**Kick-off: standard air cylinder, 50 mm bore, 200 mm stroke**

Our valve and fitting customers, mostly builders of packaging machines, want the cylinder from us too. We need a double-acting, single-rod air cylinder to ISO 15552 that drops into their existing brackets. Plan for 12,000 a year on our own assembly line. The type will sell for many years, so tooling is acceptable if it lowers the piece cost. Aim for a factory cost of 32 euros.

**It must fit**
- Mounting faces 306 mm apart, each with a 40 d11 register and four M8 threads on a 46.5 mm square that take a bolt 16 mm deep
- Rod thread M16 × 1.5, 32 mm long; its shoulder 37 mm ahead of the front mounting face with the rod in; 17 mm spanner
- Two G1/4 ports on one side
- Customers' magnetic switches for 6 mm T-slots, set anywhere along the stroke and reachable from at least two sides
- Cylinders side by side at 72 mm pitch, switches fitted

**It must do**
- Stroke 200 mm, +2/0
- Move a steady 825 N either way at 6 bar
- Run at 50 to 1,000 mm/s
- Carry a 9 kg payload, whose weight hangs on the machine's own guide, and bring it softly to rest at both ends from full speed
- Let a fitter set each end separately under pressure; nothing may fly out if he goes too far
- Work at 1 to 10 bar and hold 15 bar in the proof test
- Run indoors at -20 to +80 °C on filtered air without added oil
- Weigh no more than 2.8 kg
- Allow the rod seal to be changed without opening the cylinder

The customer supplies the valve, fittings and switches. Processes and suppliers are open.

# The design

## What the standard leaves free

The bore, rod end and mounting faces are fixed. With a 20 mm rod, 6 bar pushes with 0.6 × 1,963 mm² = 1,178 N and pulls with 0.6 × 1,649 mm² = 989 N. The pull is the weaker way and leaves 164 N over the 825 N load for friction and back pressure. At 10 bar the push is 1,963 N, which sizes the stops and the rod.

The moving parts weigh about 0.93 kg, so with the payload 9.9 kg arrives. That is 5 J at 1 m/s, but only 0.2 J at 0.2 m/s.

## Barrel, end stop and caps: the options

| Choice | Option | At the brief's limits | Result |
|---|---|---|---|
| Barrel | Round tube and four tie rods | Four rods longer than the 244 mm tube, and a bracket for every switch | Loses on piece count |
| Barrel | Profile with screws in its ends | Eight short screws; switches lie in the section | Chosen |
| End stop | Elastic bumper alone | Stopping 5 J in 1 mm takes 5 kN on average, besides the air's push. With 5 mm at each end, 17.4 mm is left for a piston whose grooves alone need 18.3 mm | Loses |
| End stop | Air cushion, then a small bumper | About 30 mm of braking inside the caps | Chosen |
| Caps | Milled from bar | A 0.73 kg block for a front cap of about a quarter of a kilogram | Loses on cost |
| Caps | Die-cast, then machined | Two dies serve 24,000 caps a year | Chosen |

## One screw for two jobs

Beside the bore, only 6.5 mm of barrel is left at the middle of each face. An M8 screw fits only in the corners, and the standard puts the mounting threads there too. So the cap screw's head carries the customer's thread. Its 8.1 mm hexagon socket lets an M8 bolt pass to the thread below.

At 10 N·m each screw clamps with about 6.8 kN. Four hold 27 kN against 1.5 × 1,963 = 2.9 kN at proof pressure. The head bears on 48 mm² of casting: 6,800 / 48 = 140 MPa, against a yield of about 160 MPa. That is close, so the torque is a controlled value. Friction still scatters: a fifth less of it gives about 8.2 kN and 171 MPa, over the yield. A lower torque must be worked out before release; the 27 kN leaves room for it.

## A barrel that switches can see through

The barrel must be non-magnetic for the switches, and light. The same section in steel would weigh 2.5 kg alone; in 6063 it weighs 0.87 kg. Extrusion gives six T-slots on three faces, the four screw channels and five voids at no cost per feature. The voids save about 0.16 kg of metal. They leave 2 mm round the bore, where 15 bar gives 1.5 × 25 / 2 = 19 MPa.

The slots are 5.2 mm wide at the mouth, 6.5 mm inside and 5 mm deep. The caps are notched in line with them, so a switch slides in from the end.

## Forty-three millimetres for everything but stroke

Caps 31 mm long leave a 244 mm barrel. After 200.6 mm of travel, 43.4 mm remains: two cap spigots of 8, two bumper gaps of 1, and a 25.4 mm piston. Into that go two U-cups, a magnet and a guide strip. The strip sits behind the magnet, away from the rod bush.

At full stroke, strip and bush are still only 59 mm apart, centre to centre. If the 9 kg hung on the rod tip, the strip would carry 88 N × 266 / 59 = 400 N. The machine's own guide keeps this load off the strip.

## Braking from 1 m/s

A 24 mm spear on each side of the piston enters a floating lip seal in the cap. The air outside it, 1,511 mm² × 30 mm = 45 cm³, can then leave only through a 2 mm hole and past the needle. With full 6 bar still driving, the outward stroke needs a mean cushion pressure of (4.8 J + 1,178 N × 0.03 m) / 45 cm³ = 8.9 bar. With 10 bar driving it would be 14 bar, close to the 16 bar that the seals are rated for. The peaks will be higher and must be measured. At 10 bar they are likely to pass that rating, so the peak must be worked out first, and seals rated for it or a larger cushion drawn in.

On reversal the seal shifts 0.7 mm and opens about 58 mm² round its body, more than the port's 8 mm throat (50 mm²). The cylinder therefore starts even with the needle shut.

The needle has four turns of 0.5 mm. A screwed ring above it ends its travel. A toothed ring pressed into a groove would hold only about 1.1 kN; a fitter reaches that with about 1 N·m, and a 2.5 mm key can give more. The screwed ring grips the casting over 3.3 mm at 8 mm diameter, or 83 mm². The needle, turned right out, grips it over 3 mm at 5 mm, or 47 mm². So the needle's own thread strips first, and the needle stays behind the ring. The ring's thread is left-hand: a needle turned out against it can only tighten it.

The TPU bumper takes what is left. Its six pads meet the cap on about 375 mm²: 1,963 / 375 = 5.2 MPa.

## Rod, piston stack and nose

The spears and piston sit on the rod's 14 mm pilot, clamped by one M10 screw; the spears' shoulders shut the bumpers in. At 30 N·m the screw pulls about 16 kN, which puts 16,000 / 58 mm² = 276 MPa on its own thread. The rod's weakest section is the pilot round that thread: 16,000 / 74 mm² = 215 MPa. This preload far exceeds the air's pull.

The spanner flats lie on a 19.2 mm neck. The rod seal's free lips measure 19.4 mm, so they pass the flats and meet only a smooth cone. The seal snaps into the nose, and a notch lets a pick under it.

## Pieces and processes

| Piece | Material | Process | What it asks of the shape |
|---|---|---|---|
| Barrel | aluminium 6063-T6 | extruded, sawn, tapped, honed, anodised | one constant section |
| Front and rear cap | aluminium A380 | die-cast, turned, drilled, painted | draft, and coring from both sides to keep walls thin |
| Cap screw (8) | 23MnB4 | cold-headed, thread rolled, drilled, tapped, hardened, zinc plated | round head, shallow socket |
| Rod | C45 | turned and milled from bought chromed bar | full diameter left untouched |
| Rod nut | C10C | cold-formed, tapped, zinc plated | plain hexagon |
| Piston | aluminium 6061-T6 | turned | two chuckings |
| Spears | aluminium 6061-T6 | turned | plain sleeves |
| Bumper (2) | TPU | injection-moulded | flat back, 5° draft |
| Needle (2) | brass C360 | turned, broached, nickel plated | drilled start for the hexagon |
| Needle's ring (2) | brass C360 | turned, notched, nickel plated | two notches in the rim, which no key or screwdriver fits |

In the front cap, the register, seal housing and bush seat are turned in one chucking, so the rod runs true to the machine's bracket.

Bought: bronze-graphite bush, carbon-filled PTFE guide strip, split ferrite magnet, TPU seals, NBR O-rings, piston screw and washer. There are no cables in the cylinder; the air hoses go to the two ports.

## Assembly and service

1. Dress the piston; stack and clamp it on the rod, with thread locker.
2. Grease the parts and slide the piston into the barrel from the rear.
3. Fit bush, rod seal, needle, the needle's ring with thread locker, cushion seal and O-ring to the front cap. Slide it over the rod and tighten its screws crosswise.
4. Fit the rear cap the same way, then the rod nut.

To change the rod seal, take off the rod end and nut, lever the seal out and push a new one over the rod.

## Check against the brief

- **Mounting sizes, rod end, ports:** met, with faces 306 mm apart, 39.9 mm registers (40 d11 allows 39.76 to 39.92), M8 on a 46.5 mm square, the rod's shoulder at 37 mm, 17 mm flats and both G1/4 ports on one side; the rod thread's 32 mm include a 3 mm relief at its end. The first 4.3 mm of each mounting hole is clear socket, so a bolt 16 mm deep holds on just under 12 mm of thread.
- **Stroke:** nominally met without load, 200.6 mm. That leaves 0.6 mm for the tolerances of barrel, caps, piston and bumpers, which must together stay within it. Under thrust the two bumpers may give 1.4 mm between them before the upper limit is reached; to be tested.
- **72 mm pitch:** met with the port side turned away from the neighbours; the caps are 64 mm wide, and the switches lie in the slots.
- **Switches:** six slots on three sides, met; switching distance to be tested.
- **825 N at 6 bar:** met outward, with 1,178 N. Inward, 989 N leaves 164 N for friction and back pressure; to be tested.
- **50 to 1,000 mm/s:** to be tested, the loaded pull above all.
- **Soft stop with 9 kg:** to be tested, with the peak cushion pressure, at 10 bar above all; open there until seals or cushion suit the peak.
- **Separate setting, nothing flies out:** one needle at each end. If a fitter turns on against the ring, the needle's 47 mm² of thread gives before the ring's 83 mm², and the ring then holds only the air's 42 N at proof pressure. To be tried with the key, under pressure.
- **1 to 10 bar, 15 bar proof:** 19 MPa in the barrel's wall at proof pressure; to be tested.
- **-20 to +80 °C, unoiled air:** greased for life; to be tested.
- **Mass:** met; estimated at 2.3 kg, and 2.4 kg by adding up the pieces, against the 2.8 kg allowed.
- **Rod seal change:** met by the layout; to be tried.
- **32 euros:** not costed. The extrusion, die-cast caps, headed screws and bought chromed bar serve it.

Weak spot accepted: the short guide length, as the machine's guide carries the payload. Still open: the highly loaded screw seats, and a mounting bolt that could take its cap screw out with it. Thread locker guards against the last, at the price of harder dismantling; the locked screw must be shown to hold when a fully tightened mounting bolt is undone, or it needs a stronger lock. The rod nut takes a 23 mm spanner, not the standard 24.

design.py (build123d, millimetres) builds the pieces and their assembly, and ends with product, the parts list, where each made piece names the folder of its shop programs. Its other words: bodies: what moves as one, the first standing still; joins: how the copies of a body hold; joints: a tree, each at 0 in the pose drawn; holds_by: the pair that keeps a setting, or hand, or load; flexible: thin and springy; stops: copies that meet at the end of a range; order: each copy with the way it comes from, and how far; show: about six seconds of the product at work; yearly: how many are made in a year; spec: the ratings, loads, sizes and flows of such a product; drives: what moves each axis; tools: tool points with their payload. Part 1 of 2:

FILE: design.py
"""Double-acting air cylinder to ISO 15552, 50 bore x 200 stroke, with magnetic piston and adjustable cushions."""

from functools import cache
from math import cos, pi, radians, sin, sqrt, tan

from build123d import *


# Standard faces, ISO 15552
BORE = 50
STROKE = 200
TRAVEL = STROKE + 0.6  # inside the stroke's +2/0 at every tolerance
BODY_L = 106 + STROKE  # L8, between the mounting faces
SQUARE = 64  # E
PITCH = 46.5  # TG
MOUNT_D, MOUNT_PITCH, MOUNT_DEPTH = 8, 1.25, 19  # RT M8; full thread to BG 16, and the tap's lead
REGISTER_D = 39.9  # B, 40 d11
NOSE_L = 27  # L2
REAR_REGISTER_L = 3.5  # VA
ROD_D = 20  # MM
ROD_OUT = 37  # WH
TIP_D, TIP_PITCH, TIP_L = 16, 1.5, 32  # KK M16 x 1.5, AM
FLATS_AF, FLATS_L = 17, 6  # SW
PORT_D, PORT_PITCH = 13.16, 1.337  # EE, G1/4 to ISO 228
PORT_DEPTH = 15.4  # the 12 of full thread of ISO 1179-1, and the tap's lead

# Caps: z runs outward from the face on the barrel, and x to the port side
CAP_L = 31
DRAFT, CORE_DRAFT = 1, 1.5
BOSS_R = (SQUARE - PITCH) / 2
RELIEF = 26.5  # from the axis to the floor of the reliefs
FLANK_ANGLE = 38  # from the floor up to a corner boss
NOTCH_IN, NOTCH_OUT = 7.2, 14.2  # the notches at the ends of the switch slots; they cut the foot of the flanks square, so that a switch slides in
SHOULDER_L, SHOULDER_ANGLE = 20, 37
RAMP_TOP, RAMP_FOOT = 12, 19.5
PAD_X, PAD_L, PAD_W, PAD_R = 32.3, 26, 40.6, 2
CORING_X, CORING_PORT_X, CORING_BOSS_R = 23.7, 29.6, 9.3
CORING_DEPTH = 16.5
EJECTOR_R, EJECTOR_AT, EJECTOR_SUNK = 3.2, 13.4, 0.6
RIB_T, RIB_SUNK, PORT_RIB_Y = 1.8, 3.5, 3.2
HUB_R = 20.3
PORT_BOSS_R, NEEDLE_BOSS_R = 9.5, 6
REGISTER_L, NOSE_STEP, NOSE_ROOT_D, NOSE_TIP_D, NOSE_R = 11.7, 1, 37.6, 36.6, 2
PICK_W, PICK_R, PICK_DEPTH = 6, 16.2, 4.5  # notch to lever the rod seal out
HEAD_BORE_D, HEAD_BORE_DEPTH, SCREW_HOLE_D = 12, 25, 8.4  # hole to ISO 273 fine
EDGE = 0.3

# Inside the caps, all
SPIGOT_D, SPIGOT_L, SPIGOT_LEAD = 49.9, 8, 0.8
BARREL_RING_ID, BARREL_RING_CORD = 46.5, 2
RING_GROOVE_D, RING_GROOVE_W, RING_GROOVE_AT = 46.8, 2.65, 1.6
POCKET_D, POCKET_LEAD, REAR_POCKET_TO = 28, 0.5, 31.5
CUSHION_GROOVE_D, CUSHION_GROOVE_W, CUSHION_WALL = 32, 7, 1.5  # housing of a floating 24 x 32 x 7 cushion seal
CELLS, CELL_R, CELL_L, CELL_W, CELL_DEPTH = 12, 20.4, 7.6, 3.4, 15  # cored into the spigot, outside the land that the bumper meets
VALVE_CELL, VALVE_CELL_R, VALVE_CELL_DEPTH = 30, 19.7, 12.5  # degrees round, radius and depth of the cell in which the bypass opens
SINK_AT, SINK_W, SINK_L, SINK_DEPTH, SINK_R = 28.2, 3.3, 9.6, 11, 1  # cored into the ramped blocks from the barrel's side
PAD_SINKS = [(-6.5, 21, 6.5), (15.5, 4, 5)]  # middle, length and depth of those under the pad
BUSH_ID, BUSH_OD, BUSH_L, BUSH_JOINT, BUSH_PRESS = 20.04, 23, 20, 0.3, 0.06  # ISO 3547; its bore is 20 H9 once it is pressed in
ROD_HOLE_D, BUSH_SHOULDER = 21, 0.8
SEAL_BORE_D, SEAL_BORE_DEPTH, SEAL_LEAD, SEAL_LEAD_ANGLE = 30, 13, 2, 20  # catalogue housing of a 20 x 30 x 10.7 seal and wiper, type EU
BEAD_GROOVE_D, BEAD_R, BEAD_AT = 32, 1.1, 4
NOSE_TIP = CAP_L + NOSE_L
SEAL_FLOOR = NOSE_TIP - SEAL_BORE_DEPTH
BUSH_AT = SEAL_FLOOR - BUSH_L
FRONT_POCKET_TO = BUSH_AT - BUSH_SHOULDER

# Bought seals
ROD_SEAL_L, BEAD_PLAY = 10.7, 0.05
CUSHION_SEAL_D, CUSHION_BODY_L, CUSHION_SEAL_L, CUSHION_FLOAT = 30.6, 5, 8.2, 0.7
LUGS, LUG_W, LUG_PLAY = 6, 3, 0.1  # they centre the cushion seal and hold it off the groove's wall
LIP, STATIC_LIP = 0.3, 0.5  # by which a seal's lips press on what slides, and on their housing

# Port and cushion valve; depths count from the pad
PORT_Y, PORT_Z, PORT_MOUTH_D = -7.5, 15.5, 13.5
PORT_DRILL_D, PORT_DRILL_DEPTH, THROAT_D, THROAT_DEPTH = 11.8, 17.5, 8, 26
NEEDLE_Y, NEEDLE_Z = 9.5, 9
RETAINER_D, RETAINER_PITCH, RETAINER_DEPTH = 8, 0.75, 4.3  # M8 x 0.75 left-hand, milled down to its floor, for the ring that keeps the needle in
RETAINER_NOTCH_R, RETAINER_NOTCH = 3, 1.2  # where the notches for its driver begin, and their width and depth
RETAINER_ID, RETAINER_T, RETAINER_LEAD = 4, 4.1, 0.5
VALVE_BORE_D, VALVE_BORE_DEPTH, VALVE_MOUTH_D = 6, 10.8, 6.5
VALVE_THREAD_D, VALVE_PITCH, VALVE_THREAD_DEPTH = 5, 0.5, 16.6
VALVE_DRILL_D, VALVE_DRILL_DEPTH = 4.5, 18
SEAT_D, SEAT_HOLE_DEPTH = 2.5, 24
BYPASS_D, BYPASS_X, BYPASS_Y = 2, 16.2, 11
DRILL_POINT = 140

# Cushion needle, from its top down
NEEDLE_KEY, NEEDLE_KEY_DEPTH = 2.5, 2.2
NEEDLE_HEAD_D, NEEDLE_HEAD_L = 5.9, 3.8
NEEDLE_RING_ID, NEEDLE_RING_CORD = 4.3, 1
NEEDLE_GROOVE_D, NEEDLE_GROOVE_W, NEEDLE_GROOVE_AT = 4.4, 1.3, 1.3
NEEDLE_RELIEF_D, NEEDLE_RELIEF_W, NEEDLE_THREAD_L = 4.3, 1.1, 4.6
NEEDLE_STEM_D, NEEDLE_TIP_D, NEEDLE_ANGLE = 3.2, 1.6, 15
NEEDLE_TURNS, NEEDLE_SET = 4, 1.5  # turns from shut to the retainer, and as delivered
NEEDLE_THREAD_AT = NEEDLE_HEAD_L + NEEDLE_RELIEF_W
NEEDLE_TRAVEL = NEEDLE_TURNS * VALVE_PITCH
NEEDLE_SHUT = RETAINER_DEPTH + NEEDLE_TRAVEL
NEEDLE_L = VALVE_DRILL_DEPTH - NEEDLE_SHUT + (SEAT_D - NEEDLE_TIP_D) / 2 / tan(radians(NEEDLE_ANGLE))

# Barrel
BARREL_L = BODY_L - 2 * CAP_L
BARREL_W, BARREL_R = 63, 9.3
HONED_D = BORE + 0.04  # 50 H9 once it is anodised
BARREL_LEAD, LEAD_ANGLE = 1, 30
SLOT_AT, SLOT_MOUTH, SLOT_W, SLOT_LIP, SLOT_R, SLOT_LIP_R = 10.8, 5.2, 6.5, 1.2, 0.8, 0.3  # T-slot for 6 mm cylinder switches
VEE_AT, VEE_W, VEE_DEPTH, VEE_R = 19, 3.5, 1.6, 0.8
CHANNEL_D, CHANNEL_THREAD = 6.8, 18
BORE_WALL, SKIN, VOID_R = 2, 1.5, 0.8  # walls of the lightening voids
VOID_FROM, VOID_TO, LAND_VOID_W = 1, 15.5, 11.5  # beside the middle of the port side, and between each pair of slots
SLOTTED = (0, 90, 180)  # top, far side and underside

# Cap screw: a sleeve bolt whose head carries the mounting thread
HEAD_D, HEAD_L, SOCKET_AF, SOCKET_DEPTH = 11.5, 24.7, 8.1, 4
SHANK_L, SHANK_BLANK_D, SHANK_PLAIN, SHANK_POINT, MOUNT_DRILL_DEPTH = 21, 7.19, 2.5, 1, 21

# Piston, bumpers, spears and the rod's inner end, all
BUMPER_D, BUMPER_PAD_ID, BUMPER_SUNK, BUMPER_PROUD, BUMPER_DRAFT = 37.5, 29, 2, 1, 5
BUMPER_GAPS, BUMPER_GAP_W = 6, 1.5
BUMPER_SEAT_D = BUMPER_D + 1  # room to bulge
PISTON_L = BARREL_L - TRAVEL - 2 * (SPIGOT_L + BUMPER_PROUD)
PISTON_D, PISTON_END_D = 49, 48
CUP_GROOVE_D, CUP_GROOVE_W, CUP_L, CUP_LAND = 42, 3.5, 3.25, 1.5
GUIDE_GROOVE_D, GUIDE_GROOVE_W, GUIDE_T, GUIDE_GAP, GUIDE_LAND = 46.9, 8.1, 1.5, 2, 1  # for guide strip 7.9 x 1.5
MAGNET_ID, MAGNET_OD, MAGNET_GROOVE_W = 38, 48, 3.2
RING_PLAY = 0.2
PISTON_END = (PISTON_L - 2 * CUP_GROOVE_W - CUP_LAND - MAGNET_GROOVE_W - GUIDE_GROOVE_W - 2 * GUIDE_LAND) / 2
MAGNET_AT = PISTON_END + CUP_GROOVE_W + CUP_LAND
GUIDE_AT = MAGNET_AT + MAGNET_GROOVE_W + GUIDE_LAND  # as far from the bush as it can be
PILOT_D, PILOT_PLAY, PILOT_OVER = 14, 0.04, 6
PILOT_RING_CORD, PILOT_GLAND_D, PILOT_GLAND_L = 1.5, 16.36, 2
SPEAR_D, SPEAR_OUT, SPEAR_NOSE_D, SPEAR_NOSE_L = 24, 32, 22.8, 1.5  # 30 of cushioning
SPEAR_L, SPEAR_FOOT_D = SPEAR_OUT + BUMPER_SUNK, 22  # the foot stands in the bumper's hole
SPEAR_SOCKET_L, SPEAR_HOLE_D, WASHER_SEAT_D = 7.5, 11, 20.3
BOLT_D, BOLT_PITCH, BOLT_L, BOLT_AF, BOLT_HEAD_L = 10, 1.5, 45, 16, 6.4  # ISO 4017
WASHER_ID, WASHER_OD, WASHER_T = 10.5, 20, 2  # ISO 7089
BOLT_THREAD_DEPTH, BOLT_DRILL_D, BOLT_DRILL_DEPTH = 22, 8.5, 27

# Rod and nut
ROD_BAR_D = ROD_D - 0.03  # 20 f7, bought ground and hard chromed
NECK_D, NECK_CHAMFER, NECK_LEAD = 19.2, 1, 1.5  # the flats lie under the rod seal's lips, which meet only the turned cone behind them
TIP_CHAMFER, TIP_RELIEF_D, TIP_RELIEF_W = 1.3, 13.7, 3
ROD_LEAD = 0.5
NUT_AF, NUT_T, NUT_SINK = 23, 8, 0.7
NUT_GAP, NUT_TURN = 5.3, -21  # as it sits on the thread

# Places along the axis, from the front mounting face, with the rod in
AXIS_Z = SQUARE / 2
TIP_X = -ROD_OUT - TIP_L
PISTON_X = CAP_L + SPIGOT_L + BUMPER_PROUD + TRAVEL
FRONT_SEAT_X, REAR_SEAT_X = PISTON_X + BUMPER_SUNK, PISTON_X + PISTON_L - BUMPER_SUNK  # where bumpers and spears bear on the piston
SHOULDER_X = FRONT_SEAT_X - SPEAR_L
BOLT_X = REAR_SEAT_X + SPEAR_L
PILOT_L = REAR_SEAT_X + PILOT_OVER - SHOULDER_X
ROD_L = SHOULDER_X + PILOT_L - TIP_X
HANDS = FRONT, REAR = 1, -1  # the caps are mirror images about the port face's middle line
CORNERS = [(i * PITCH / 2, j * PITCH / 2) for i, j in ((1, 1), (-1, 1), (-1, -1), (1, -1))]
ON_BASE = (Align.CENTER, Align.CENTER, Align.MIN)


def lean(length, angle=DRAFT):
    return length * tan(radians(angle))


def point_length(d):
    """Length of a drill's point."""
    return lean(d / 2, 90 - DRILL_POINT / 2)


def turned(*outline):
    """A solid of revolution about z, from its outline of (radius, z)."""
    with BuildPart() as solid:
        with BuildSketch(Plane.XZ):
            Polygon(*outline, align=None)
        revolve(axis=Axis.Z)
    return solid.part


def moved(plane, by):
    return Plane(by * plane.location)


def from_pad(y, z):
    """A plane on the pad of a cap; its z points into the metal."""
    return Plane((PAD_X, y, z), x_dir=(0, 0, 1), z_dir=(-1, 0, 0))


def flank():
    """Where the flank of a relief touches the corner boss, and its height at the notch's wall."""
    a = radians(FLANK_ANGLE)
    x, y = PITCH / 2 - BOSS_R * sin(a), PITCH / 2 + BOSS_R * cos(a)
    return (x, y), y - (x - NOTCH_OUT) * tan(a)


def relief_outline():
    """The relief between two corner bosses; its floor is clear over the switch slots' whole width."""
    (x, y), foot = flank()
    crown, clear = (PITCH / 2, SQUARE / 2), SQUARE / 2 + 1
    with BuildSketch() as relief:
        with BuildLine():
            Polyline((0, RELIEF), (NOTCH_OUT, RELIEF), (NOTCH_OUT, foot), (x, y))
            RadiusArc((x, y), crown, BOSS_R)
            Polyline(crown, (PITCH / 2, clear), (0, clear), (0, RELIEF))
        make_face()
        mirror(about=Plane.YZ)
    return relief.sketch


@cache
def cap_shell():
    """The outside of a cap: four bosses, three reliefs with their shoulders and ramps, and the pad."""
    (x, y), _ = flank()
    sides = [Rot(Z=a) for a in SLOTTED]
    with BuildPart() as shell:
        # Shoulders beside the notches, bevelled down to the flanks
        with BuildSketch():
            RectangleRounded(SQUARE, SQUARE, BOSS_R)
            with Locations(*sides), Locations((0, SQUARE / 2)):
                Rectangle(2 * NOTCH_OUT, 2 * (SQUARE / 2 - RELIEF + 1), mode=Mode.SUBTRACT)
        extrude(amount=SHOULDER_L, taper=DRAFT)
        for side in sides:
            for way in (1, -1):
                outward = Vector(-way * sin(radians(FLANK_ANGLE)), cos(radians(FLANK_ANGLE)))
                root = Vector(way * x, y, SHOULDER_L) - outward * (lean(SHOULDER_L) + EDGE)
                with BuildSketch(moved(Plane(root, x_dir=outward, z_dir=outward.cross(Vector(0, 0, 1))), side)):
                    Polygon((0, 0), (BOSS_R, -BOSS_R / tan(radians(SHOULDER_ANGLE))), (BOSS_R, 0), align=None)
                extrude(amount=BOSS_R, both=True, mode=Mode.SUBTRACT)
        # Bosses and reliefs over the whole length
        with BuildSketch():
            RectangleRounded(SQUARE, SQUARE, BOSS_R)
            with Locations(*sides):
                add(relief_outline(), mode=Mode.SUBTRACT)
        extrude(amount=CAP_L, taper=DRAFT)
        # A ramped block between each pair of notches
        buried = RELIEF - 2
        for side in sides:
            for z, top in ((0, SQUARE / 2), (RAMP_TOP, SQUARE / 2 - lean(RAMP_TOP)), (RAMP_FOOT + 1, RELIEF - 1.1)):
                with BuildSketch(moved(Plane.XY.offset(z), side)), Locations((0, (buried + top) / 2)):
                    Rectangle(2 * (NOTCH_IN - lean(z)), top - buried)
            loft(ruled=True)
        # Pad for the port and the needle
        with BuildSketch(Plane.YZ.offset(PAD_X)) as pad:
            Trapezoid(PAD_W, PAD_L, 90 - DRAFT, align=(Align.CENTER, Align.MIN))
            fillet(pad.vertices().group_by(Axis.Y)[-1], PAD_R)
        extrude(amount=-2)
    return shell.part


@cache
def coring(hand):
    """The room that the die cores out of a mounting face, between hub, frame, bosses and ribs."""
    floor, spread = CAP_L - CORING_DEPTH, lean(CORING_DEPTH, CORE_DRAFT)
    ejector_x = CORING_X + EJECTOR_SUNK
    ejectors = [(x, way * y) for way in (1, -1) for x, y in ((EJECTOR_AT, ejector_x), (-EJECTOR_AT, ejector_x), (-ejector_x, EJECTOR_AT), (CORING_PORT_X, EJECTOR_AT))]
    ribs = [Rot(Z=a) for a in range(45, 360, 45)] + [Pos(Y=hand * PORT_RIB_Y)]
    with BuildPart() as room:
        for z, less in ((floor, spread), (CAP_L, 0)):
            with BuildSketch(Plane.XY.offset(z)), Locations(((CORING_PORT_X - CORING_X) / 2, 0)):
                Rectangle(CORING_PORT_X + CORING_X - 2 * less, 2 * (CORING_X - less))
        loft(ruled=True)
        for places, r in (([(0, 0)], HUB_R), (CORNERS, CORING_BOSS_R), (ejectors, EJECTOR_R)):
            with Locations(*[(x, y, floor) for x, y in places]):
                Cone(r + spread, r, CORING_DEPTH, align=ON_BASE, mode=Mode.SUBTRACT)
        rib_h = CORING_DEPTH - RIB_SUNK
        for rib in ribs:
            with BuildSketch(moved(Plane.YZ, rib * Pos(Z=floor))) as section:
                Trapezoid(RIB_T + 2 * lean(rib_h, CORE_DRAFT), rib_h, 90 - CORE_DRAFT, align=(Align.CENTER, Align.MIN))
                fillet(section.vertices().group_by(Axis.Y)[-1], 0.45 * RIB_T)
            extrude(amount=SQUARE / 2, mode=Mode.SUBTRACT)
        for y, z, r in ((PORT_Y, PORT_Z, PORT_BOSS_R), (NEEDLE_Y, NEEDLE_Z, NEEDLE_BOSS_R)):
            with BuildSketch(Plane.YZ), Locations((hand * y, z)):
                Circle(r)
                Rectangle(2 * r, z, align=(Align.CENTER, Align.MAX))
            extrude(amount=SQUARE / 2, mode=Mode.SUBTRACT)
    return room.part


def inner_coring(hand, stock=0):
    """The rooms that the die cores out from the barrel's side, so that no wall is thick; on the casting they reach through the stock."""
    cells = [(place, CELL_DEPTH) for place in PolarLocations(CELL_R, CELLS, hand * VALVE_CELL).local_locations]
    cells[0] = (Rot(Z=hand * VALVE_CELL) * Pos(X=VALVE_CELL_R), VALVE_CELL_DEPTH)
    sinks = [(Rot(Z=a) * Pos(Y=SINK_AT), SINK_L, SINK_DEPTH) for a in SLOTTED]
    sinks += [(Pos(SINK_AT, hand * y) * Rot(Z=90), length, depth) for y, length, depth in PAD_SINKS]
    with BuildPart() as rooms:
        for place, depth in cells:
            for z in (-stock, depth):
                with BuildSketch(Plane.XY.offset(z - SPIGOT_L)), Locations(place):
                    SlotOverall(CELL_L - 2 * lean(z, CORE_DRAFT), CELL_W - 2 * lean(z, CORE_DRAFT), rotation=90)
            loft(ruled=True)
        for place, length, depth in sinks:
            for z in (-stock, depth):
                with BuildSketch(Plane.XY.offset(z)), Locations(place):
                    RectangleRounded(length - 2 * lean(z, CORE_DRAFT), SINK_W - 2 * lean(z, CORE_DRAFT), SINK_R - lean(z, CORE_DRAFT))
            loft(ruled=True)
    return rooms.part


def spigot_outline():
    """The spigot that enters the barrel, with its O-ring groove, as (radius, z) from the root."""
    r, far = SPIGOT_D / 2, -RING_GROOVE_AT - RING_GROOVE_W
    return [(r, 0), (r, -RING_GROOVE_AT), (RING_GROOVE_D / 2, -RING_GROOVE_AT), (RING_GROOVE_D / 2, far), (r, far),
            (r, SPIGOT_LEAD - SPIGOT_L), (r - lean(SPIGOT_LEAD, LEAD_ANGLE), -SPIGOT_L)]


def pocket_outline(depth):
    """The pocket that takes a spear, with the groove of its cushion seal."""
    r, near = POCKET_D / 2, CUSHION_WALL - SPIGOT_L
    return [(r + POCKET_LEAD, -SPIGOT_L), (r, POCKET_LEAD - SPIGOT_L), (r, near), (CUSHION_GROOVE_D / 2, near),
            (CUSHION_GROOVE_D / 2, near + CUSHION_GROOVE_W), (r, near + CUSHION_GROOVE_W), (r, depth)]


@cache
def cap_body(hand):
    """What both caps have: shell, coring, spigot, screw holes, port and cushion valve."""
    with BuildPart() as cap:
        add(cap_shell())
        add(coring(hand), mode=Mode.SUBTRACT)
        add(turned((0, 0), *spigot_outline(), (0, -SPIGOT_L)))
        add(inner_coring(hand), mode=Mode.SUBTRACT)
        with Locations(Plane.XY.offset(CAP_L)), Locations(*CORNERS):
            CounterBoreHole(SCREW_HOLE_D / 2, HEAD_BORE_D / 2, HEAD_BORE_DEPTH)
        # G1/4 port and its throat into the pocket
        with Locations(from_pad(hand * PORT_Y, PORT_Z)):
            add(turned((0, 0), (PORT_MOUTH_D / 2, 0), (PORT_D / 2, (PORT_MOUTH_D - PORT_D) / 2), (PORT_D / 2, PORT_DEPTH),
                       (PORT_DRILL_D / 2, PORT_DEPTH), (PORT_DRILL_D / 2, PORT_DRILL_DEPTH),
                       (THROAT_D / 2, PORT_DRILL_DEPTH), (THROAT_D / 2, THROAT_DEPTH),
                       (0, THROAT_DEPTH + point_length(THROAT_D))), mode=Mode.SUBTRACT)
        # Cushion valve: retainer thread, seal bore with its lead-in, thread, chamber, and the seat's hole into the pocket
        with Locations(from_pad(hand * NEEDLE_Y, NEEDLE_Z)):
            add(turned((0, 0), (RETAINER_D / 2 + EDGE / 2, 0), (RETAINER_D / 2, EDGE / 2), (RETAINER_D / 2, RETAINER_DEPTH),
                       (VALVE_MOUTH_D / 2, RETAINER_DEPTH),
                       (VALVE_BORE_D / 2, RETAINER_DEPTH + lean((VALVE_MOUTH_D - VALVE_BORE_D) / 2, 90 - LEAD_ANGLE)), (VALVE_BORE_D / 2, VALVE_BORE_DEPTH), (VALVE_THREAD_D / 2, VALVE_BORE_DEPTH),
                       (VALVE_THREAD_D / 2, VALVE_THREAD_DEPTH), (VALVE_DRILL_D / 2, VALVE_THREAD_DEPTH), (VALVE_DRILL_D / 2, VALVE_DRILL_DEPTH),
                       (SEAT_D / 2, VALVE_DRILL_DEPTH), (SEAT_D / 2, SEAT_HOLE_DEPTH), (0, SEAT_HOLE_DEPTH + point_length(SEAT_D))), mode=Mode.SUBTRACT)
        # Bypass from its cell to the valve's chamber
        with Locations((BYPASS_X, hand * BYPASS_Y, -SPIGOT_L)):
            Cylinder(BYPASS_D / 2, SPIGOT_L + NEEDLE_Z, align=ON_BASE, mode=Mode.SUBTRACT)
    return cap.part


def nose(foot):
    """The nose of the front cap, standing on the given outline."""
    tip = NOSE_TIP
    with BuildPart() as part:
        with BuildSketch(Plane.XZ) as section:
            Polygon((0, CAP_L), *foot, (NOSE_ROOT_D / 2, CAP_L + REGISTER_L + NOSE_STEP), (NOSE_TIP_D / 2, tip), (0, tip), align=None)
            fillet(section.vertices().group_by(Axis.Y)[-1].sort_by(Axis.X)[-1], NOSE_R)
        revolve(axis=Axis.Z)
        with BuildSketch(Plane.XY.offset(tip - PICK_DEPTH)):
            Circle(PICK_R - lean(PICK_DEPTH, 2 * CORE_DRAFT))
            Rectangle(SQUARE, PICK_W - 2 * lean(PICK_DEPTH, 2 * CORE_DRAFT), align=(Align.MIN, Align.CENTER), mode=Mode.INTERSECT)
        with BuildSketch(Plane.XY.offset(tip)):
            Circle(PICK_R)
            Rectangle(SQUARE, PICK_W, align=(Align.MIN, Align.CENTER), mode=Mode.INTERSECT)
        loft(ruled=True, mode=Mode.SUBTRACT)
    return part.part


def bead_outline(play=0):
    """The rod seal's bead as (radius, depth from the nose's tip): its front edge, its crest, and both ends of the ramp behind it."""
    r, bore, centre = BEAD_R - play, SEAL_BORE_D / 2, BEAD_GROOVE_D / 2 - BEAD_R
    ramp = (centre + r * cos(radians(LEAD_ANGLE)), BEAD_AT + r * sin(radians(LEAD_ANGLE)))
    return [(bore, BEAD_AT - sqrt(r**2 - (bore - centre)**2)), (centre + r, BEAD_AT), ramp, (bore, ramp[1] + lean(ramp[0] - bore, 90 - LEAD_ANGLE))]


def bead(play=0):
    """The ring that holds the rod seal: round in front, with a ramp over which the lip climbs on its way in."""
    front, crest, ramp, back = bead_outline(play)
    with BuildPart() as ring:
        with BuildSketch(Plane.XZ):
            with BuildLine():
                ThreePointArc(front, crest, ramp)
                Polyline(ramp, back, front)
            make_face()
        revolve(axis=Axis.Z)
    return ring.part


def nose_bore_outline():
    """Lead-in and housing of the rod seal, bush seat (23 H7) and rod hole, as (radius, z) from the tip."""
    seal, bush = SEAL_BORE_D / 2, BUSH_OD / 2
    return [(seal + lean(SEAL_LEAD, SEAL_LEAD_ANGLE), NOSE_TIP), (seal, NOSE_TIP - SEAL_LEAD), (seal, SEAL_FLOOR), (bush + POCKET_LEAD, SEAL_FLOOR),
            (bush, SEAL_FLOOR - POCKET_LEAD), (bush, BUSH_AT), (ROD_HOLE_D / 2, BUSH_AT)]


@cache
def make_front_cap():
    with BuildPart() as cap:
        add(cap_body(FRONT))
        add(nose([(REGISTER_D / 2, CAP_L), (REGISTER_D / 2, CAP_L + REGISTER_L)]))
        # The spear's pocket from one side; seal housing and bush seat from the other, on one axis with the register
        add(turned((0, -SPIGOT_L), *pocket_outline(FRONT_POCKET_TO), (ROD_HOLE_D / 2, FRONT_POCKET_TO), *reversed(nose_bore_outline()), (0, NOSE_TIP)), mode=Mode.SUBTRACT)
        with Locations(Plane((0, 0, NOSE_TIP), z_dir=(0, 0, -1))):
            add(bead(), mode=Mode.SUBTRACT)
    return cap.part


@cache
def make_rear_cap():
    top = CAP_L + REAR_REGISTER_L
    with BuildPart() as cap:
        add(cap_body(REAR))
        add(turned((0, CAP_L), (REGISTER_D / 2, CAP_L), (REGISTER_D / 2, top - POCKET_LEAD), (REGISTER_D / 2 - POCKET_LEAD, top), (0, top)))
        add(turned((0, -SPIGOT_L), *pocket_outline(REAR_POCKET_TO), (0, REAR_POCKET_TO)), mode=Mode.SUBTRACT)
    return cap.part


def barrel_section(bore):
    """The extruded section; x points to the port side."""
    top, under_lip = BARREL_W / 2, BARREL_W / 2 - SLOT_LIP
    with BuildSketch() as slot:
        with Locations((0, RELIEF)):
            RectangleRounded(SLOT_W, under_lip - RELIEF, SLOT_R / 2, align=(Align.CENTER, Align.MIN))
            Rectangle(SLOT_MOUTH, top - RELIEF, align=(Align.CENTER, Align.MIN))
    with BuildSketch() as vee:
        Polygon((-VEE_W / 2, top), (0, top - VEE_DEPTH), (VEE_W / 2, top), align=None)
        fillet(vee.vertices().sort_by(Axis.Y)[0], VEE_R)
    with BuildSketch() as voids:
        with Locations((0, VOID_FROM), (0, -VOID_TO)):
            Rectangle(top - SKIN, VOID_TO - VOID_FROM, align=Align.MIN)
        with Locations(*[Rot(Z=a) for a in SLOTTED]):
            Rectangle(LAND_VOID_W, top - SKIN, align=(Align.CENTER, Align.MIN))
        Circle(BORE / 2 + BORE_WALL, mode=Mode.SUBTRACT)
        fillet(voids.vertices(), VOID_R)
    with BuildSketch() as section:
        RectangleRounded(BARREL_W, BARREL_W, BARREL_R)
        with Locations(*[Rot(Z=a) for a in SLOTTED]), GridLocations(2 * SLOT_AT, 0, 2, 1):
            add(slot.sketch, mode=Mode.SUBTRACT)
        lips = [v for v in section.vertices() if abs(max(abs(v.X), abs(v.Y)) - top) < 0.01 and min(abs(v.X), abs(v.Y)) < VEE_AT]
        fillet(lips, SLOT_LIP_R)
        with PolarLocations(0, 4), GridLocations(2 * VEE_AT, 0, 2, 1):
            add(vee.sketch, mode=Mode.SUBTRACT)
        add(voids.sketch, mode=Mode.SUBTRACT)
        Circle(bore / 2, mode=Mode.SUBTRACT)
        with Locations(*CORNERS):
            Circle(CHANNEL_D / 2, mode=Mode.SUBTRACT)
    return section.sketch


@cache
def make_barrel():
    with BuildPart() as barrel:
        extrude(barrel_section(HONED_D), amount=BARREL_L, dir=(0, 0, 1))
        with Locations(Plane.XY, Plane((0, 0, BARREL_L), z_dir=(0, 0, -1))):
            Cone(HONED_D / 2 + lean(BARREL_LEAD, LEAD_ANGLE), HONED_D / 2, BARREL_LEAD, align=ON_BASE, mode=Mode.SUBTRACT)
            with Locations(*CORNERS):
                Cylinder(MOUNT_D / 2, CHANNEL_THREAD, align=ON_BASE, mode=Mode.SUBTRACT)
    return barrel.part


@cache
def make_cap_screw():
    """The head stands on z = 0."""
    r, bottom = HEAD_D / 2, HEAD_L - MOUNT_DRILL_DEPTH
    with BuildPart() as screw:
        add(turned((0, HEAD_L), (r - EDGE, HEAD_L), (r, HEAD_L - EDGE), (r, 0), (SHANK_BLANK_D / 2 + EDGE, 0), (SHANK_BLANK_D / 2, -EDGE),
                   (SHANK_BLANK_D / 2, -SHANK_PLAIN), (MOUNT_D / 2, -SHANK_PLAIN), (MOUNT_D / 2, SHANK_POINT - SHANK_L),
                   (MOUNT_D / 2 - SHANK_POINT, -SHANK_L), (0, -SHANK_L)))
        with BuildSketch(Plane.XY.offset(HEAD_L)):
            RegularPolygon(SOCKET_AF / 2, 6, major_radius=False)
        extrude(amount=-SOCKET_DEPTH, mode=Mode.SUBTRACT)
        add(turned((0, HEAD_L), (MOUNT_D / 2, HEAD_L), (MOUNT_D / 2, HEAD_L - MOUNT_DEPTH), (CHANNEL_D / 2, HEAD_L - MOUNT_DEPTH),
                   (CHANNEL_D / 2, bottom), (0, bottom - point_length(CHANNEL_D))), mode=Mode.SUBTRACT)
    return screw.part


def neck_outline():
    """The neck for the spanner flats and the cone behind it, as (radius, z) from the thread's shoulder."""
    neck, end = NECK_D / 2, TIP_L + FLATS_L
    return [(neck - NECK_CHAMFER, TIP_L), (neck, TIP_L + NECK_CHAMFER), (neck, end), (ROD_BAR_D / 2, end + NECK_LEAD)]


@cache
def make_rod():
    """The tip stands on z = 0."""
    r, pilot, shoulder = ROD_BAR_D / 2, (PILOT_D - PILOT_PLAY) / 2, ROD_L - PILOT_L
    relief, drilled = TIP_L - TIP_RELIEF_W, ROD_L - BOLT_DRILL_DEPTH
    with BuildPart() as rod:
        add(turned((0, 0), (TIP_D / 2 - TIP_CHAMFER, 0), (TIP_D / 2, TIP_CHAMFER), (TIP_D / 2, relief), (TIP_RELIEF_D / 2, relief),
                   (TIP_RELIEF_D / 2, TIP_L), *neck_outline(), (r, shoulder - EDGE), (r - EDGE, shoulder),
                   (pilot, shoulder), (pilot, ROD_L - 2 * ROD_LEAD), (pilot - ROD_LEAD, ROD_L), (0, ROD_L)))
        with Locations((0, 0, TIP_L)), PolarLocations(FLATS_AF / 2, 4):
            Box(ROD_D, ROD_D, FLATS_L, align=(Align.MIN, Align.CENTER, Align.MIN), mode=Mode.SUBTRACT)
        add(turned((0, ROD_L), (BOLT_D / 2, ROD_L), (BOLT_D / 2, ROD_L - BOLT_THREAD_DEPTH), (BOLT_DRILL_D / 2, ROD_L - BOLT_THREAD_DEPTH),
                   (BOLT_DRILL_D / 2, drilled), (0, drilled - point_length(BOLT_DRILL_D))), mode=Mode.SUBTRACT)
    return rod.part


def piston_grooves():
    """Start, width and diameter of the grooves for cup, magnet, guide ring and cup."""
    return [(PISTON_END, CUP_GROOVE_W, CUP_GROOVE_D), (MAGNET_AT, MAGNET_GROOVE_W, MAGNET_ID),
            (GUIDE_AT, GUIDE_GROOVE_W, GUIDE_GROOVE_D), (PISTON_L - PISTON_END - CUP_GROOVE_W, CUP_GROOVE_W, CUP_GROOVE_D)]


def piston_face_outlines():
    """The seat of a bumper in each face, as (radius, z) from its rim in to the bore; the front one has the O-ring's gland."""
    seat, hole, floor = BUMPER_SEAT_D / 2, PILOT_D / 2, BUMPER_SUNK
    recess = [(seat + EDGE, 0), (seat, EDGE), (seat, floor)]
    front = [*recess, (PILOT_GLAND_D / 2, floor), (PILOT_GLAND_D / 2, floor + PILOT_GLAND_L), (hole, floor + PILOT_GLAND_L)]
    return front, [(r, PISTON_L - z) for r, z in (*recess, (hole + EDGE, floor), (hole, floor + EDGE))]


@cache
def make_piston():
    """The front face lies on z = 0. The end flanges stand back, so that the air gets under the cups' lips."""
    r, end = PISTON_D / 2, PISTON_END_D / 2
    front, rear = piston_face_outlines()
    with BuildPart() as piston:
        add(turned(*reversed(front), (end - ROD_LEAD, 0), (end, ROD_LEAD), (end, PISTON_END), (r, PISTON_END), (r, PISTON_L - PISTON_END),
                   (end, PISTON_L - PISTON_END), (end, PISTON_L - ROD_LEAD), (end - ROD_LEAD, PISTON_L), *rear))
        for z, width, d in piston_grooves():
            with BuildSketch(Plane.XY.offset(z)):
                Circle(BORE / 2)
                Circle(d / 2, mode=Mode.SUBTRACT)
            extrude(amount=width, mode=Mode.SUBTRACT)
    return piston.part


def spear_foot_outline():
    """The foot of a spear, and the shoulder that shuts the bumper in."""
    foot = SPEAR_FOOT_D / 2
    return [(foot - EDGE, 0), (foot, EDGE), (foot, BUMPER_SUNK), (SPEAR_D / 2, BUMPER_SUNK)]


def spear_outline():
    """The outside of a spear, from the mouth of its bore on the piston to its nose."""
    hole = PILOT_D / 2
    return [(hole, EDGE), (hole + EDGE, 0), *spear_foot_outline(), (SPEAR_D / 2, SPEAR_L - SPEAR_NOSE_L), (SPEAR_NOSE_D / 2, SPEAR_L)]


@cache
def make_front_spear():
    with BuildPart() as spear:
        add(turned(*spear_outline(), (PILOT_D / 2 + ROD_LEAD, SPEAR_L), (PILOT_D / 2, SPEAR_L - ROD_LEAD)))
    return spear.part


@cache
def make_rear_spear():
    seat = SPEAR_L - WASHER_T
    with BuildPart() as spear:
        add(turned(*spear_outline(), (WASHER_SEAT_D / 2, SPEAR_L), (WASHER_SEAT_D / 2, seat), (SPEAR_HOLE_D / 2, seat),
                   (SPEAR_HOLE_D / 2, SPEAR_SOCKET_L), (PILOT_D / 2, SPEAR_SOCKET_L)))
    return spear.part


def split_ring(inner, outer, width, gap):
    with BuildPart() as ring:
        with BuildSketch():
            Circle(outer / 2)
            Circle(inner / 2, mode=Mode.SUBTRACT)
            Rectangle(outer, gap, align=(Align.MIN, Align.CENTER), mode=Mode.SUBTRACT)
        extrude(amount=width)
    return ring.part


@cache
def make_guide_ring():
    return split_ring(GUIDE_GROOVE_D, GUIDE_GROOVE_D + 2 * GUIDE_T, GUIDE_GROOVE_W - RING_PLAY, GUIDE_GAP)


@cache
def make_magnet():
    return split_ring(MAGNET_ID, MAGNET_OD, MAGNET_GROOVE_W - RING_PLAY, RING_PLAY)


@cache
def make_bumper():
    """A closed ring that lies on z = 0, on the piston. Its pads meet the cap's solid land; the gaps between them let the air reach the whole piston."""
    hole, rim, pad, top = (SPEAR_FOOT_D + RING_PLAY) / 2, BUMPER_D / 2, BUMPER_PAD_ID / 2, BUMPER_SUNK + BUMPER_PROUD
    with BuildPart() as bumper:
        add(turned((hole, 0), (rim, 0), (rim - lean(top, BUMPER_DRAFT), top), (pad, top), (pad - lean(BUMPER_PROUD, BUMPER_DRAFT), BUMPER_SUNK),
                   (hole + lean(BUMPER_SUNK, BUMPER_DRAFT), BUMPER_SUNK)))
        with Locations((0, 0, BUMPER_SUNK)), PolarLocations(0, BUMPER_GAPS):
            Box(BUMPER_D, BUMPER_GAP_W, BUMPER_PROUD, align=(Align.MIN, Align.CENTER, Align.MIN), mode=Mode.SUBTRACT)
    return bumper.part


def needle_outline():
    """The needle as (radius, z), from its top at z = 0 to its tip."""
    head, groove, thread = NEEDLE_HEAD_D / 2, NEEDLE_GROOVE_AT, NEEDLE_THREAD_AT
    stem, cone = thread + NEEDLE_THREAD_L, NEEDLE_L - (NEEDLE_STEM_D - NEEDLE_TIP_D) / 2 / tan(radians(NEEDLE_ANGLE))
    return [(head - EDGE, 0), (head, EDGE), (head, groove), (NEEDLE_GROOVE_D / 2, groove),
            (NEEDLE_GROOVE_D / 2, groove + NEEDLE_GROOVE_W), (head, groove + NEEDLE_GROOVE_W), (head, thread - NEEDLE_RELIEF_W),
            (NEEDLE_RELIEF_D / 2, thread - NEEDLE_RELIEF_W), (NEEDLE_RELIEF_D / 2, thread), (VALVE_THREAD_D / 2, thread),
            (VALVE_THREAD_D / 2, stem - VALVE_PITCH), (VALVE_THREAD_D / 2 - VALVE_PITCH, stem), (NEEDLE_STEM_D / 2, stem),
            (NEEDLE_STEM_D / 2, cone), (NEEDLE_TIP_D / 2, NEEDLE_L)]


@cache
def make_needle():
    with BuildPart() as needle:
        add(turned((0, NEEDLE_KEY_DEPTH + EDGE + point_length(NEEDLE_KEY)), (NEEDLE_KEY / 2, NEEDLE_KEY_DEPTH + EDGE), (NEEDLE_KEY / 2, 0),
                   *needle_outline(), (0, NEEDLE_L)))
        with BuildSketch():
            RegularPolygon((NEEDLE_KEY + 0.05) / 2, 6, major_radius=False)
        extrude(amount=NEEDLE_KEY_DEPTH, mode=Mode.SUBTRACT)
    return needle.part


@cache
def make_retainer():
    """A screwed ring. Its inner end, which stops the needle, lies on z = 0; the notches in its outer end take a two-pronged driver."""
    hole, r = RETAINER_ID / 2, RETAINER_D / 2
    with BuildPart() as ring:
        add(turned((hole, 0), (r - RETAINER_LEAD, 0), (r, RETAINER_LEAD), (r, RETAINER_T - EDGE), (r - EDGE, RETAINER_T), (hole, RETAINER_T)))
        with Locations((0, 0, RETAINER_T)), PolarLocations(RETAINER_NOTCH_R, 2):
            Box(RETAINER_D, RETAINER_NOTCH, RETAINER_NOTCH, align=(Align.MIN, Align.CENTER, Align.MAX), mode=Mode.SUBTRACT)
    return ring.part


@cache
def make_rod_seal():
    """Seal, wiper and retaining bead in one; z runs inward from the tip of the nose."""
    rod, bore = ROD_D / 2, SEAL_BORE_D / 2
    face, back = EDGE, EDGE + ROD_SEAL_L
    with BuildPart() as seal:
        add(turned((bore, face), (rod + 1.8, face), (rod + 1.7, 1.3), (rod + 1.2, 1.3), (rod + 1, -0.5), (rod + 0.5, -1), (rod - LIP, -1),
                   (rod + 0.6, 3), (rod + 0.6, 6), (rod - LIP, back - 1), (rod + 0.8, back - 0.4), (rod + 2.2, 7), (bore - 2.1, 7),
                   (bore - 0.7, back), (bore + STATIC_LIP, back - 0.5), (bore, 7)))
        add(bead(BEAD_PLAY))
    return seal.part


@cache
def make_piston_seal():
    """A U-cup: heel on z = 0, lips toward the pressure."""
    root, bore = CUP_GROOVE_D / 2, BORE / 2
    with BuildPart() as seal:
        add(turned((root, 0), (bore - 0.4, 0), (bore + LIP, CUP_L - 0.5), (bore - 0.7, CUP_L - 0.2), (bore - 1.7, 1.5), (root + 1.5, 1.5),
                   (root + 0.9, CUP_L), (root - LIP, CUP_L - 0.2)))
    return seal.part


@cache
def make_cushion_seal():
    """A floating check valve, heel on z = 0. Trapped air presses the heel on its seat and the lip on the spear;
    air from the port shifts it onto its lugs, and passes under the heel, round the body and between the lugs."""
    spear, body, tip = SPEAR_D / 2, CUSHION_SEAL_D / 2, CUSHION_SEAL_L
    with BuildPart() as seal:
        with BuildSketch(Plane.XY.offset(1)):
            Circle(CUSHION_GROOVE_D / 2 - LUG_PLAY)
            Circle(POCKET_D / 2 + LUG_PLAY, mode=Mode.SUBTRACT)
            with PolarLocations(body, LUGS):
                Rectangle(2 * LUG_W, LUG_W, mode=Mode.INTERSECT)
        extrude(amount=CUSHION_GROOVE_W - CUSHION_FLOAT - 1)
        add(turned((spear + 1, 0), (body, 0), (body, CUSHION_BODY_L), (spear + 1.4, CUSHION_BODY_L), (spear + 0.6, tip), (spear - LIP, tip - 0.2),
                   (spear + 0.5, CUSHION_BODY_L - 0.5), (spear + 0.5, 0.5)))
    return seal.part


@cache
def make_bush():
    hole, r = BUSH_ID / 2, (BUSH_OD + BUSH_PRESS) / 2
    with BuildPart() as bush:
        add(split_ring(BUSH_ID, 2 * r, BUSH_L, BUSH_JOINT))
        add(turned((hole + EDGE, 0), (r - lean(1, 20), 0), (r, 1), (r, BUSH_L - 1), (r - lean(1, 20), BUSH_L),
                   (hole + EDGE, BUSH_L), (hole, BUSH_L - EDGE), (hole, EDGE)), mode=Mode.INTERSECT)
    return bush.part


def o_ring(inner, cord):
    with BuildPart() as ring:
        Torus((inner + cord) / 2, cord / 2)
    return ring.part


@cache
def make_barrel_o_ring():
    return o_ring(BARREL_RING_ID, BARREL_RING_CORD)


@cache
def make_pilot_o_ring():
    return o_ring(PILOT_D, PILOT_RING_CORD)


@cache
def make_needle_o_ring():
    return o_ring(NEEDLE_RING_ID, NEEDLE_RING_CORD)


def chamfered_outline(across, height):
    """What a hexagon is cut from, with its chamfers of 30 degrees, as (radius, z)."""
    face, corner = across / 2 - 0.2, across / sqrt(3) + 0.1
    return [(face, 0), (corner, lean(corner - face, 30)), (corner, height - lean(corner - face, 30)), (face, height)]


def hexagon(across, height):
    with BuildPart() as head:
        with BuildSketch():
            RegularPolygon(across / 2, 6, major_radius=False)
        extrude(amount=height)
        add(turned((0, 0), *chamfered_outline(across, height), (0, height)), mode=Mode.INTERSECT)
    return head.part


@cache
def make_rod_nut():
    with BuildPart() as nut:
        add(hexagon(NUT_AF, NUT_T))
        Hole(TIP_D / 2)
        chamfer(nut.edges().filter_by(GeomType.CIRCLE).filter_by(lambda e: e.radius < TIP_D / 2 + 0.1), NUT_SINK)
    return nut.part


@cache
def make_piston_screw():
    with BuildPart() as screw:
        add(hexagon(BOLT_AF, BOLT_HEAD_L))
        add(turned((0, 0), (BOLT_D / 2, 0), (BOLT_D / 2, 0.6 - BOLT_L), (BOLT_D / 2 - 0.6, -BOLT_L), (0, -BOLT_L)))
    return screw.part


@cache
def make_washer():
    with BuildPart() as washer:
        Cylinder(WASHER_OD / 2, WASHER_T, align=ON_BASE)
        Hole(WASHER_ID / 2)
    return washer.part


def station(x, way=1):
    """A place on the axis, its z rearward (1) or forward (-1), its x to the port side."""
    return Plane((x, 0, AXIS_Z), x_dir=(0, -1, 0), z_dir=(way, 0, 0)).location

FLIP = Rot(X=180)
CAPS = [station(CAP_L, -1), station(BODY_L - CAP_L)]
VALVES = [cap * from_pad(hand * NEEDLE_Y, NEEDLE_Z).location for cap, hand in zip(CAPS, HANDS)]
NEEDLES = [valve * Pos(Z=NEEDLE_SHUT - NEEDLE_SET * VALVE_PITCH) for valve in VALVES]

if __name__ == "__main__":
    assembly = Compound(children=[
        station(CAP_L) * make_barrel(),  # Barrel-1
        CAPS[0] * make_front_cap(),  # Front cap-1
        CAPS[1] * make_rear_cap(),  # Rear cap-1
        *[cap * Pos(x, y, CAP_L - HEAD_BORE_DEPTH) * Rot(Z=30) * make_cap_screw() for cap in CAPS for x, y in CORNERS],  # Cap screw
        CAPS[0] * Pos(Z=BUSH_AT) * make_bush(),  # Bush-1
        station(-NOSE_L) * make_rod_seal(),  # Rod seal-1
        *[cap * Pos(Z=-RING_GROOVE_AT - RING_GROOVE_W / 2) * make_barrel_o_ring() for cap in CAPS],  # Barrel O-ring
        *[cap * Pos(Z=CUSHION_WALL + CUSHION_GROOVE_W - SPIGOT_L) * FLIP * make_cushion_seal() for cap in CAPS],  # Cushion seal
        *[needle * make_needle() for needle in NEEDLES],  # Needle
        *[needle * Pos(Z=NEEDLE_GROOVE_AT + NEEDLE_GROOVE_W / 2) * make_needle_o_ring() for needle in NEEDLES],  # Needle O-ring
        *[valve * Pos(Z=RETAINER_DEPTH) * FLIP * make_retainer() for valve in VALVES],  # Retainer
        station(TIP_X) * make_rod(),  # Rod-1
        station(-ROD_OUT - NUT_GAP, -1) * Rot(Z=NUT_TURN) * make_rod_nut(),  # Rod nut-1
        station(FRONT_SEAT_X, -1) * make_front_spear(),  # Front spear-1
        station(FRONT_SEAT_X, -1) * make_bumper(),  # Bumper-1
        station(PISTON_X) * make_piston(),  # Piston-1
        station(FRONT_SEAT_X + PILOT_GLAND_L / 2) * make_pilot_o_ring(),  # Pilot O-ring-1
        station(PISTON_X + PISTON_END + CUP_GROOVE_W, -1) * make_piston_seal(),  # Piston seal-1
        station(PISTON_X + PISTON_L - PISTON_END - CUP_GROOVE_W) * make_piston_seal(),  # Piston seal-2
        station(PISTON_X + GUIDE_AT + RING_PLAY / 2) * make_guide_ring(),  # Guide ring-1
        station(PISTON_X + MAGNET_AT + RING_PLAY / 2) * make_magnet(),  # Magnet-1
        station(REAR_SEAT_X) * make_bumper(),  # Bumper-2
        station(REAR_SEAT_X) * make_rear_spear(),  # Rear spear-1
        station(BOLT_X - WASHER_T) * make_washer(),  # Washer-1
        station(BOLT_X) * make_piston_screw(),  # Piston screw-1
    ])


def thread(male, d, pitch, start, end):
    return {"male": male, "d": d, "pitch": pitch, "from": start, "to": end}


def cap_threads(hand):
    return [thread(False, PORT_D, PORT_PITCH, [PAD_X, hand * PORT_Y, PORT_Z], [PAD_X - PORT_DEPTH, hand * PORT_Y, PORT_Z]),
            thread(False, RETAINER_D, RETAINER_PITCH, [PAD_X, hand * NEEDLE_Y, NEEDLE_Z], [PAD_X - RETAINER_DEPTH, hand * NEEDLE_Y, NEEDLE_Z]),  # left-hand
            thread(False, VALVE_THREAD_D, VALVE_PITCH, [PAD_X - VALVE_BORE_DEPTH, hand * NEEDLE_Y, NEEDLE_Z], [PAD_X - VALVE_THREAD_DEPTH, hand * NEEDLE_Y, NEEDLE_Z])]


def put(*copies, way, travel):
    return {"put": list(copies), "from": way, "travel": travel}


def flows(n, hand, end, cushioned):
    """From its side of the piston the air reaches the port of cap n freely in mid-stroke, and only past the needle once the spear is in.
    On the way back it lifts the cushion seal off its seat and reaches the piston even with the needle shut."""
    port = CAPS[n] * from_pad(hand * PORT_Y, PORT_Z).location * Pos(Z=2)
    chamber = CAPS[n] * Pos(0, (SPEAR_D + BORE) / 4, -SPIGOT_L - CUSHIONED / 2)
    air = {"of": "air", "bar": MOST_BAR, "in": list(chamber.position), "out": list(port.position)}
    shut = {"stroke": cushioned, f"{end} cushion": NEEDLE_RANGE[0]}
    return [{**air, "open": {"stroke": STROKE / 2}, "bore": 6},  # at the front, a ring of 116 mm2 between rod and cushion seal is part of the way
            {**air, "open": {"stroke": cushioned, f"{end} cushion": NEEDLE_RANGE[1]}, "shut": shut},
            {**air, "in": air["out"], "out": air["in"], "open": {**shut, f"{end} check": CUSHION_FLOAT}}]


FORWARD, REARWARD, PORT_SIDE = [-1, 0, 0], [1, 0, 0], [0, -1, 0]
NEEDLE_RANGE = [-360 * NEEDLE_SET, 360 * (NEEDLE_TURNS - NEEDLE_SET)]
CUSHIONED = 15  # from the end of the stroke, half way through a cushion
USUAL_BAR, MOST_BAR, PROOF_BAR = 6, 10, 15
PULL = int(USUAL_BAR / 10 * pi * (BORE**2 - ROD_D**2) / 4)
PEAK_PUSH = int(MOST_BAR / 10 * pi * BORE**2 / 4)


def cap_steps(n, inward):
    """Cushion valve, cushion seal and O-ring go into cap n."""
    return [{"group": f"needle {n}", "steps": [{"put": [f"Needle-{n}"]}, put(f"Needle O-ring-{n}", way=PORT_SIDE, travel=10)]},
            put(f"@needle {n}", way=PORT_SIDE, travel=25),
            put(f"Retainer-{n}", way=PORT_SIDE, travel=10),  # a two-pronged driver screws it down to its floor, to the left, with 0.5 N m
            put(f"Cushion seal-{n}", way=inward, travel=15),
            put(f"Barrel O-ring-{n}", way=inward, travel=15)]


# Supply: air at 1 to 10 bar from the machine's 5/2 valve, through the two G1/4 ports. The cylinder has no electric part or cable;
# the user's position switches lie in the barrel's slots and sense the piston's magnet.
product = {
    "name": "ISO 15552 air cylinder 50 x 200",
    "yearly": 12000,
    "pieces": {
        "Barrel": {"folder": "barrel", "material": "aluminium 6063-T6", "finish": "#cfd0d2 anodised aluminium",
                   "threads": [thread(False, MOUNT_D, MOUNT_PITCH, [x, y, a], [x, y, b]) for x, y in CORNERS for a, b in ((0, CHANNEL_THREAD), (BARREL_L, BARREL_L - CHANNEL_THREAD))]},
        "Front cap": {"folder": "front_cap", "material": "aluminium A380", "finish": "#3d3a3a paint", "threads": cap_threads(FRONT)},
        "Rear cap": {"folder": "rear_cap", "material": "aluminium A380", "finish": "#3d3a3a paint", "threads": cap_threads(REAR)},
        "Cap screw": {"folder": "cap_screw", "material": "bolt steel 23MnB4", "finish": "zinc steel",
                      "threads": [thread(True, MOUNT_D, MOUNT_PITCH, [0, 0, -SHANK_PLAIN], [0, 0, -SHANK_L]),
                                  thread(False, MOUNT_D, MOUNT_PITCH, [0, 0, HEAD_L - SOCKET_DEPTH], [0, 0, HEAD_L - MOUNT_DEPTH])]},
        "Rod": {"folder": "rod", "material": "steel C45", "finish": "chrome",
                "threads": [thread(True, TIP_D, TIP_PITCH, [0, 0, 0], [0, 0, TIP_L - TIP_RELIEF_W]),
                            thread(False, BOLT_D, BOLT_PITCH, [0, 0, ROD_L], [0, 0, ROD_L - BOLT_THREAD_DEPTH])]},
        "Rod nut": {"folder": "rod_nut", "material": "cold-heading steel C10C", "finish": "zinc steel", "threads": [thread(False, TIP_D, TIP_PITCH, [0, 0, 0], [0, 0, NUT_T])]},
        "Piston": {"folder": "piston", "material": "aluminium 6061-T6", "finish": "aluminium"},
        "Front spear": {"folder": "front_spear", "material": "aluminium 6061-T6", "finish": "aluminium"},
        "Rear spear": {"folder": "rear_spear", "material": "aluminium 6061-T6", "finish": "aluminium"},
        "Bumper": {"folder": "bumper", "material": "TPU", "finish": "#d9c9a0 plastic"},
        "Needle": {"folder": "needle", "material": "brass C360", "finish": "nickel",
                   "threads": [thread(True, VALVE_THREAD_D, VALVE_PITCH, [0, 0, NEEDLE_THREAD_AT], [0, 0, NEEDLE_THREAD_AT + NEEDLE_THREAD_L])]},
        "Retainer": {"folder": "retainer", "material": "brass C360", "finish": "nickel",
                     "threads": [thread(True, RETAINER_D, RETAINER_PITCH, [0, 0, 0], [0, 0, RETAINER_T])]},  # left-hand
        "Guide ring": {"bought": "piston guide strip 7.9 x 1.5, carbon-filled PTFE, cut to length for a 50 bore", "material": "PTFE", "finish": "#33302e plastic", "grams": 3.7, "flexible": True},
        "Bush": {"bought": "wrapped bronze-graphite bush 20 x 23 x 20", "material": "bronze", "finish": "bronze", "grams": 17},
        "Rod seal": {"bought": "pneumatic rod seal and wiper 20 x 30 x 10.7, polyurethane, 16 bar", "material": "TPU", "finish": "#2f6b57 plastic", "grams": 4},
        "Piston seal": {"bought": "pneumatic piston seal 50 x 42 x 3.25, polyurethane u-cup, 16 bar", "material": "TPU", "finish": "#2f6b57 plastic", "grams": 1.7},
        "Cushion seal": {"bought": "pneumatic cushion seal 24 x 32 x 7, floating, with check valve action, polyurethane, 16 bar", "material": "TPU", "finish": "#2f6b57 plastic", "grams": 1.8},
        "Magnet": {"bought": "rubber-bonded ferrite magnet ring 48 x 38 x 3, split, magnetised along", "material": "rubber NBR", "finish": "black rubber", "grams": 7.3},
        "Barrel O-ring": {"bought": f"ORING {BARREL_RING_ID}x{BARREL_RING_CORD}", "material": "rubber NBR"},
        "Pilot O-ring": {"bought": f"ORING {PILOT_D}x{PILOT_RING_CORD}", "material": "rubber NBR"},
        "Needle O-ring": {"bought": f"ORING {NEEDLE_RING_ID}x{NEEDLE_RING_CORD}", "material": "rubber NBR"},
        "Piston screw": {"bought": f"ISO4017 M{BOLT_D}x{BOLT_L}"},
        "Washer": {"bought": f"ISO7089 M{BOLT_D}"},
    },
    "bodies": {
        "body": ["Barrel-1", "Front cap-1", "Rear cap-1"],
        "piston rings": ["Piston seal-1", "Piston seal-2", "Guide ring-1"],
        "rod": ["Rod-1", "Rod nut-1", "Front spear-1", "Bumper-1", "Piston-1", "Pilot O-ring-1", "Magnet-1", "Bumper-2", "Rear spear-1", "Washer-1", "Piston screw-1"],
        "front needle": ["Needle-1", "Needle O-ring-1"],
        "rear needle": ["Needle-2", "Needle O-ring-2"],
        "front cushion seal": ["Cushion seal-1"],
        "rear cushion seal": ["Cushion seal-2"],
    },
    "joins": [["Bush-1", "Front cap-1", "press"], ["Rod seal-1", "Front cap-1", "snap"],
              # A needle turned out against them can only tighten their left-hand thread; thread locker holds them when it turns back
              ["Retainer-1", "Front cap-1", "glue"], ["Retainer-2", "Rear cap-1", "glue"],
              # Medium thread locker, against the hammering and against a mounting bolt taking its cap screw out with it
              ["Piston screw-1", "Rod-1", "glue"], *[[f"Cap screw-{n}", "Barrel-1", "glue"] for n in range(1, 9)]],
    "joints": [
        {"name": "stroke", "type": "slide", "on": "body", "moves": "piston rings", "at": [PISTON_X, 0, AXIS_Z], "axis": FORWARD, "range": [0, TRAVEL]},
        {"name": "spin", "type": "hinge", "on": "piston rings", "moves": "rod", "at": [PISTON_X, 0, AXIS_Z], "axis": FORWARD},
        *[{"name": f"{end} cushion", "type": "screw", "on": "body", "moves": f"{end} needle", "at": list(valve.position), "axis": PORT_SIDE,
           "pitch": VALVE_PITCH, "range": NEEDLE_RANGE, "holds_by": [f"Needle O-ring-{n}", f"{end.title()} cap-1"]}
          for n, end, valve in zip((1, 2), ("front", "rear"), VALVES)],
        *[{"name": f"{end} check", "type": "slide", "on": "body", "moves": f"{end} cushion seal", "at": list(cap.position), "axis": inward,
           "range": [0, CUSHION_FLOAT], "holds_by": "load"} for end, cap, inward in zip(("front", "rear"), CAPS, (REARWARD, FORWARD))],
    ],
    "stops": [{"joint": "stroke", "at": 0, "between": ["Bumper-2", "Rear cap-1"]},
              {"joint": "stroke", "at": TRAVEL, "between": ["Bumper-1", "Front cap-1"]},
              *[stop for n, end in ((1, "front"), (2, "rear")) for stop in (
                  {"joint": f"{end} cushion", "at": NEEDLE_RANGE[0], "between": [f"Needle-{n}", f"{end.title()} cap-1"]},
                  {"joint": f"{end} cushion", "at": NEEDLE_RANGE[1], "between": [f"Needle-{n}", f"Retainer-{n}"]},
                  *[{"joint": f"{end} check", "at": at, "between": [f"Cushion seal-{n}", f"{end.title()} cap-1"]} for at in (0, CUSHION_FLOAT)])]],
    # Rated: the pull at 6 bar, the weaker way (it pushes 1178 N); peak: the push at 10 bar
    "drives": [{"joint": "stroke", "by": ["Barrel-1", "Piston seal-2"], "rated": PULL, "peak": PEAK_PUSH, "speed": 1000}],
    # With the rod's own mass, the payload brings 0.2 J to the bumpers at 0.2 m/s. Its weight belongs on the machine's guide;
    # hung on the tip at full stroke it puts 1.0 MPa on the guide strip and 1.2 on the bush
    "tools": [{"on": "Rod-1", "at": [TIP_X, 0, AXIS_Z], "payload_kg": 9}],
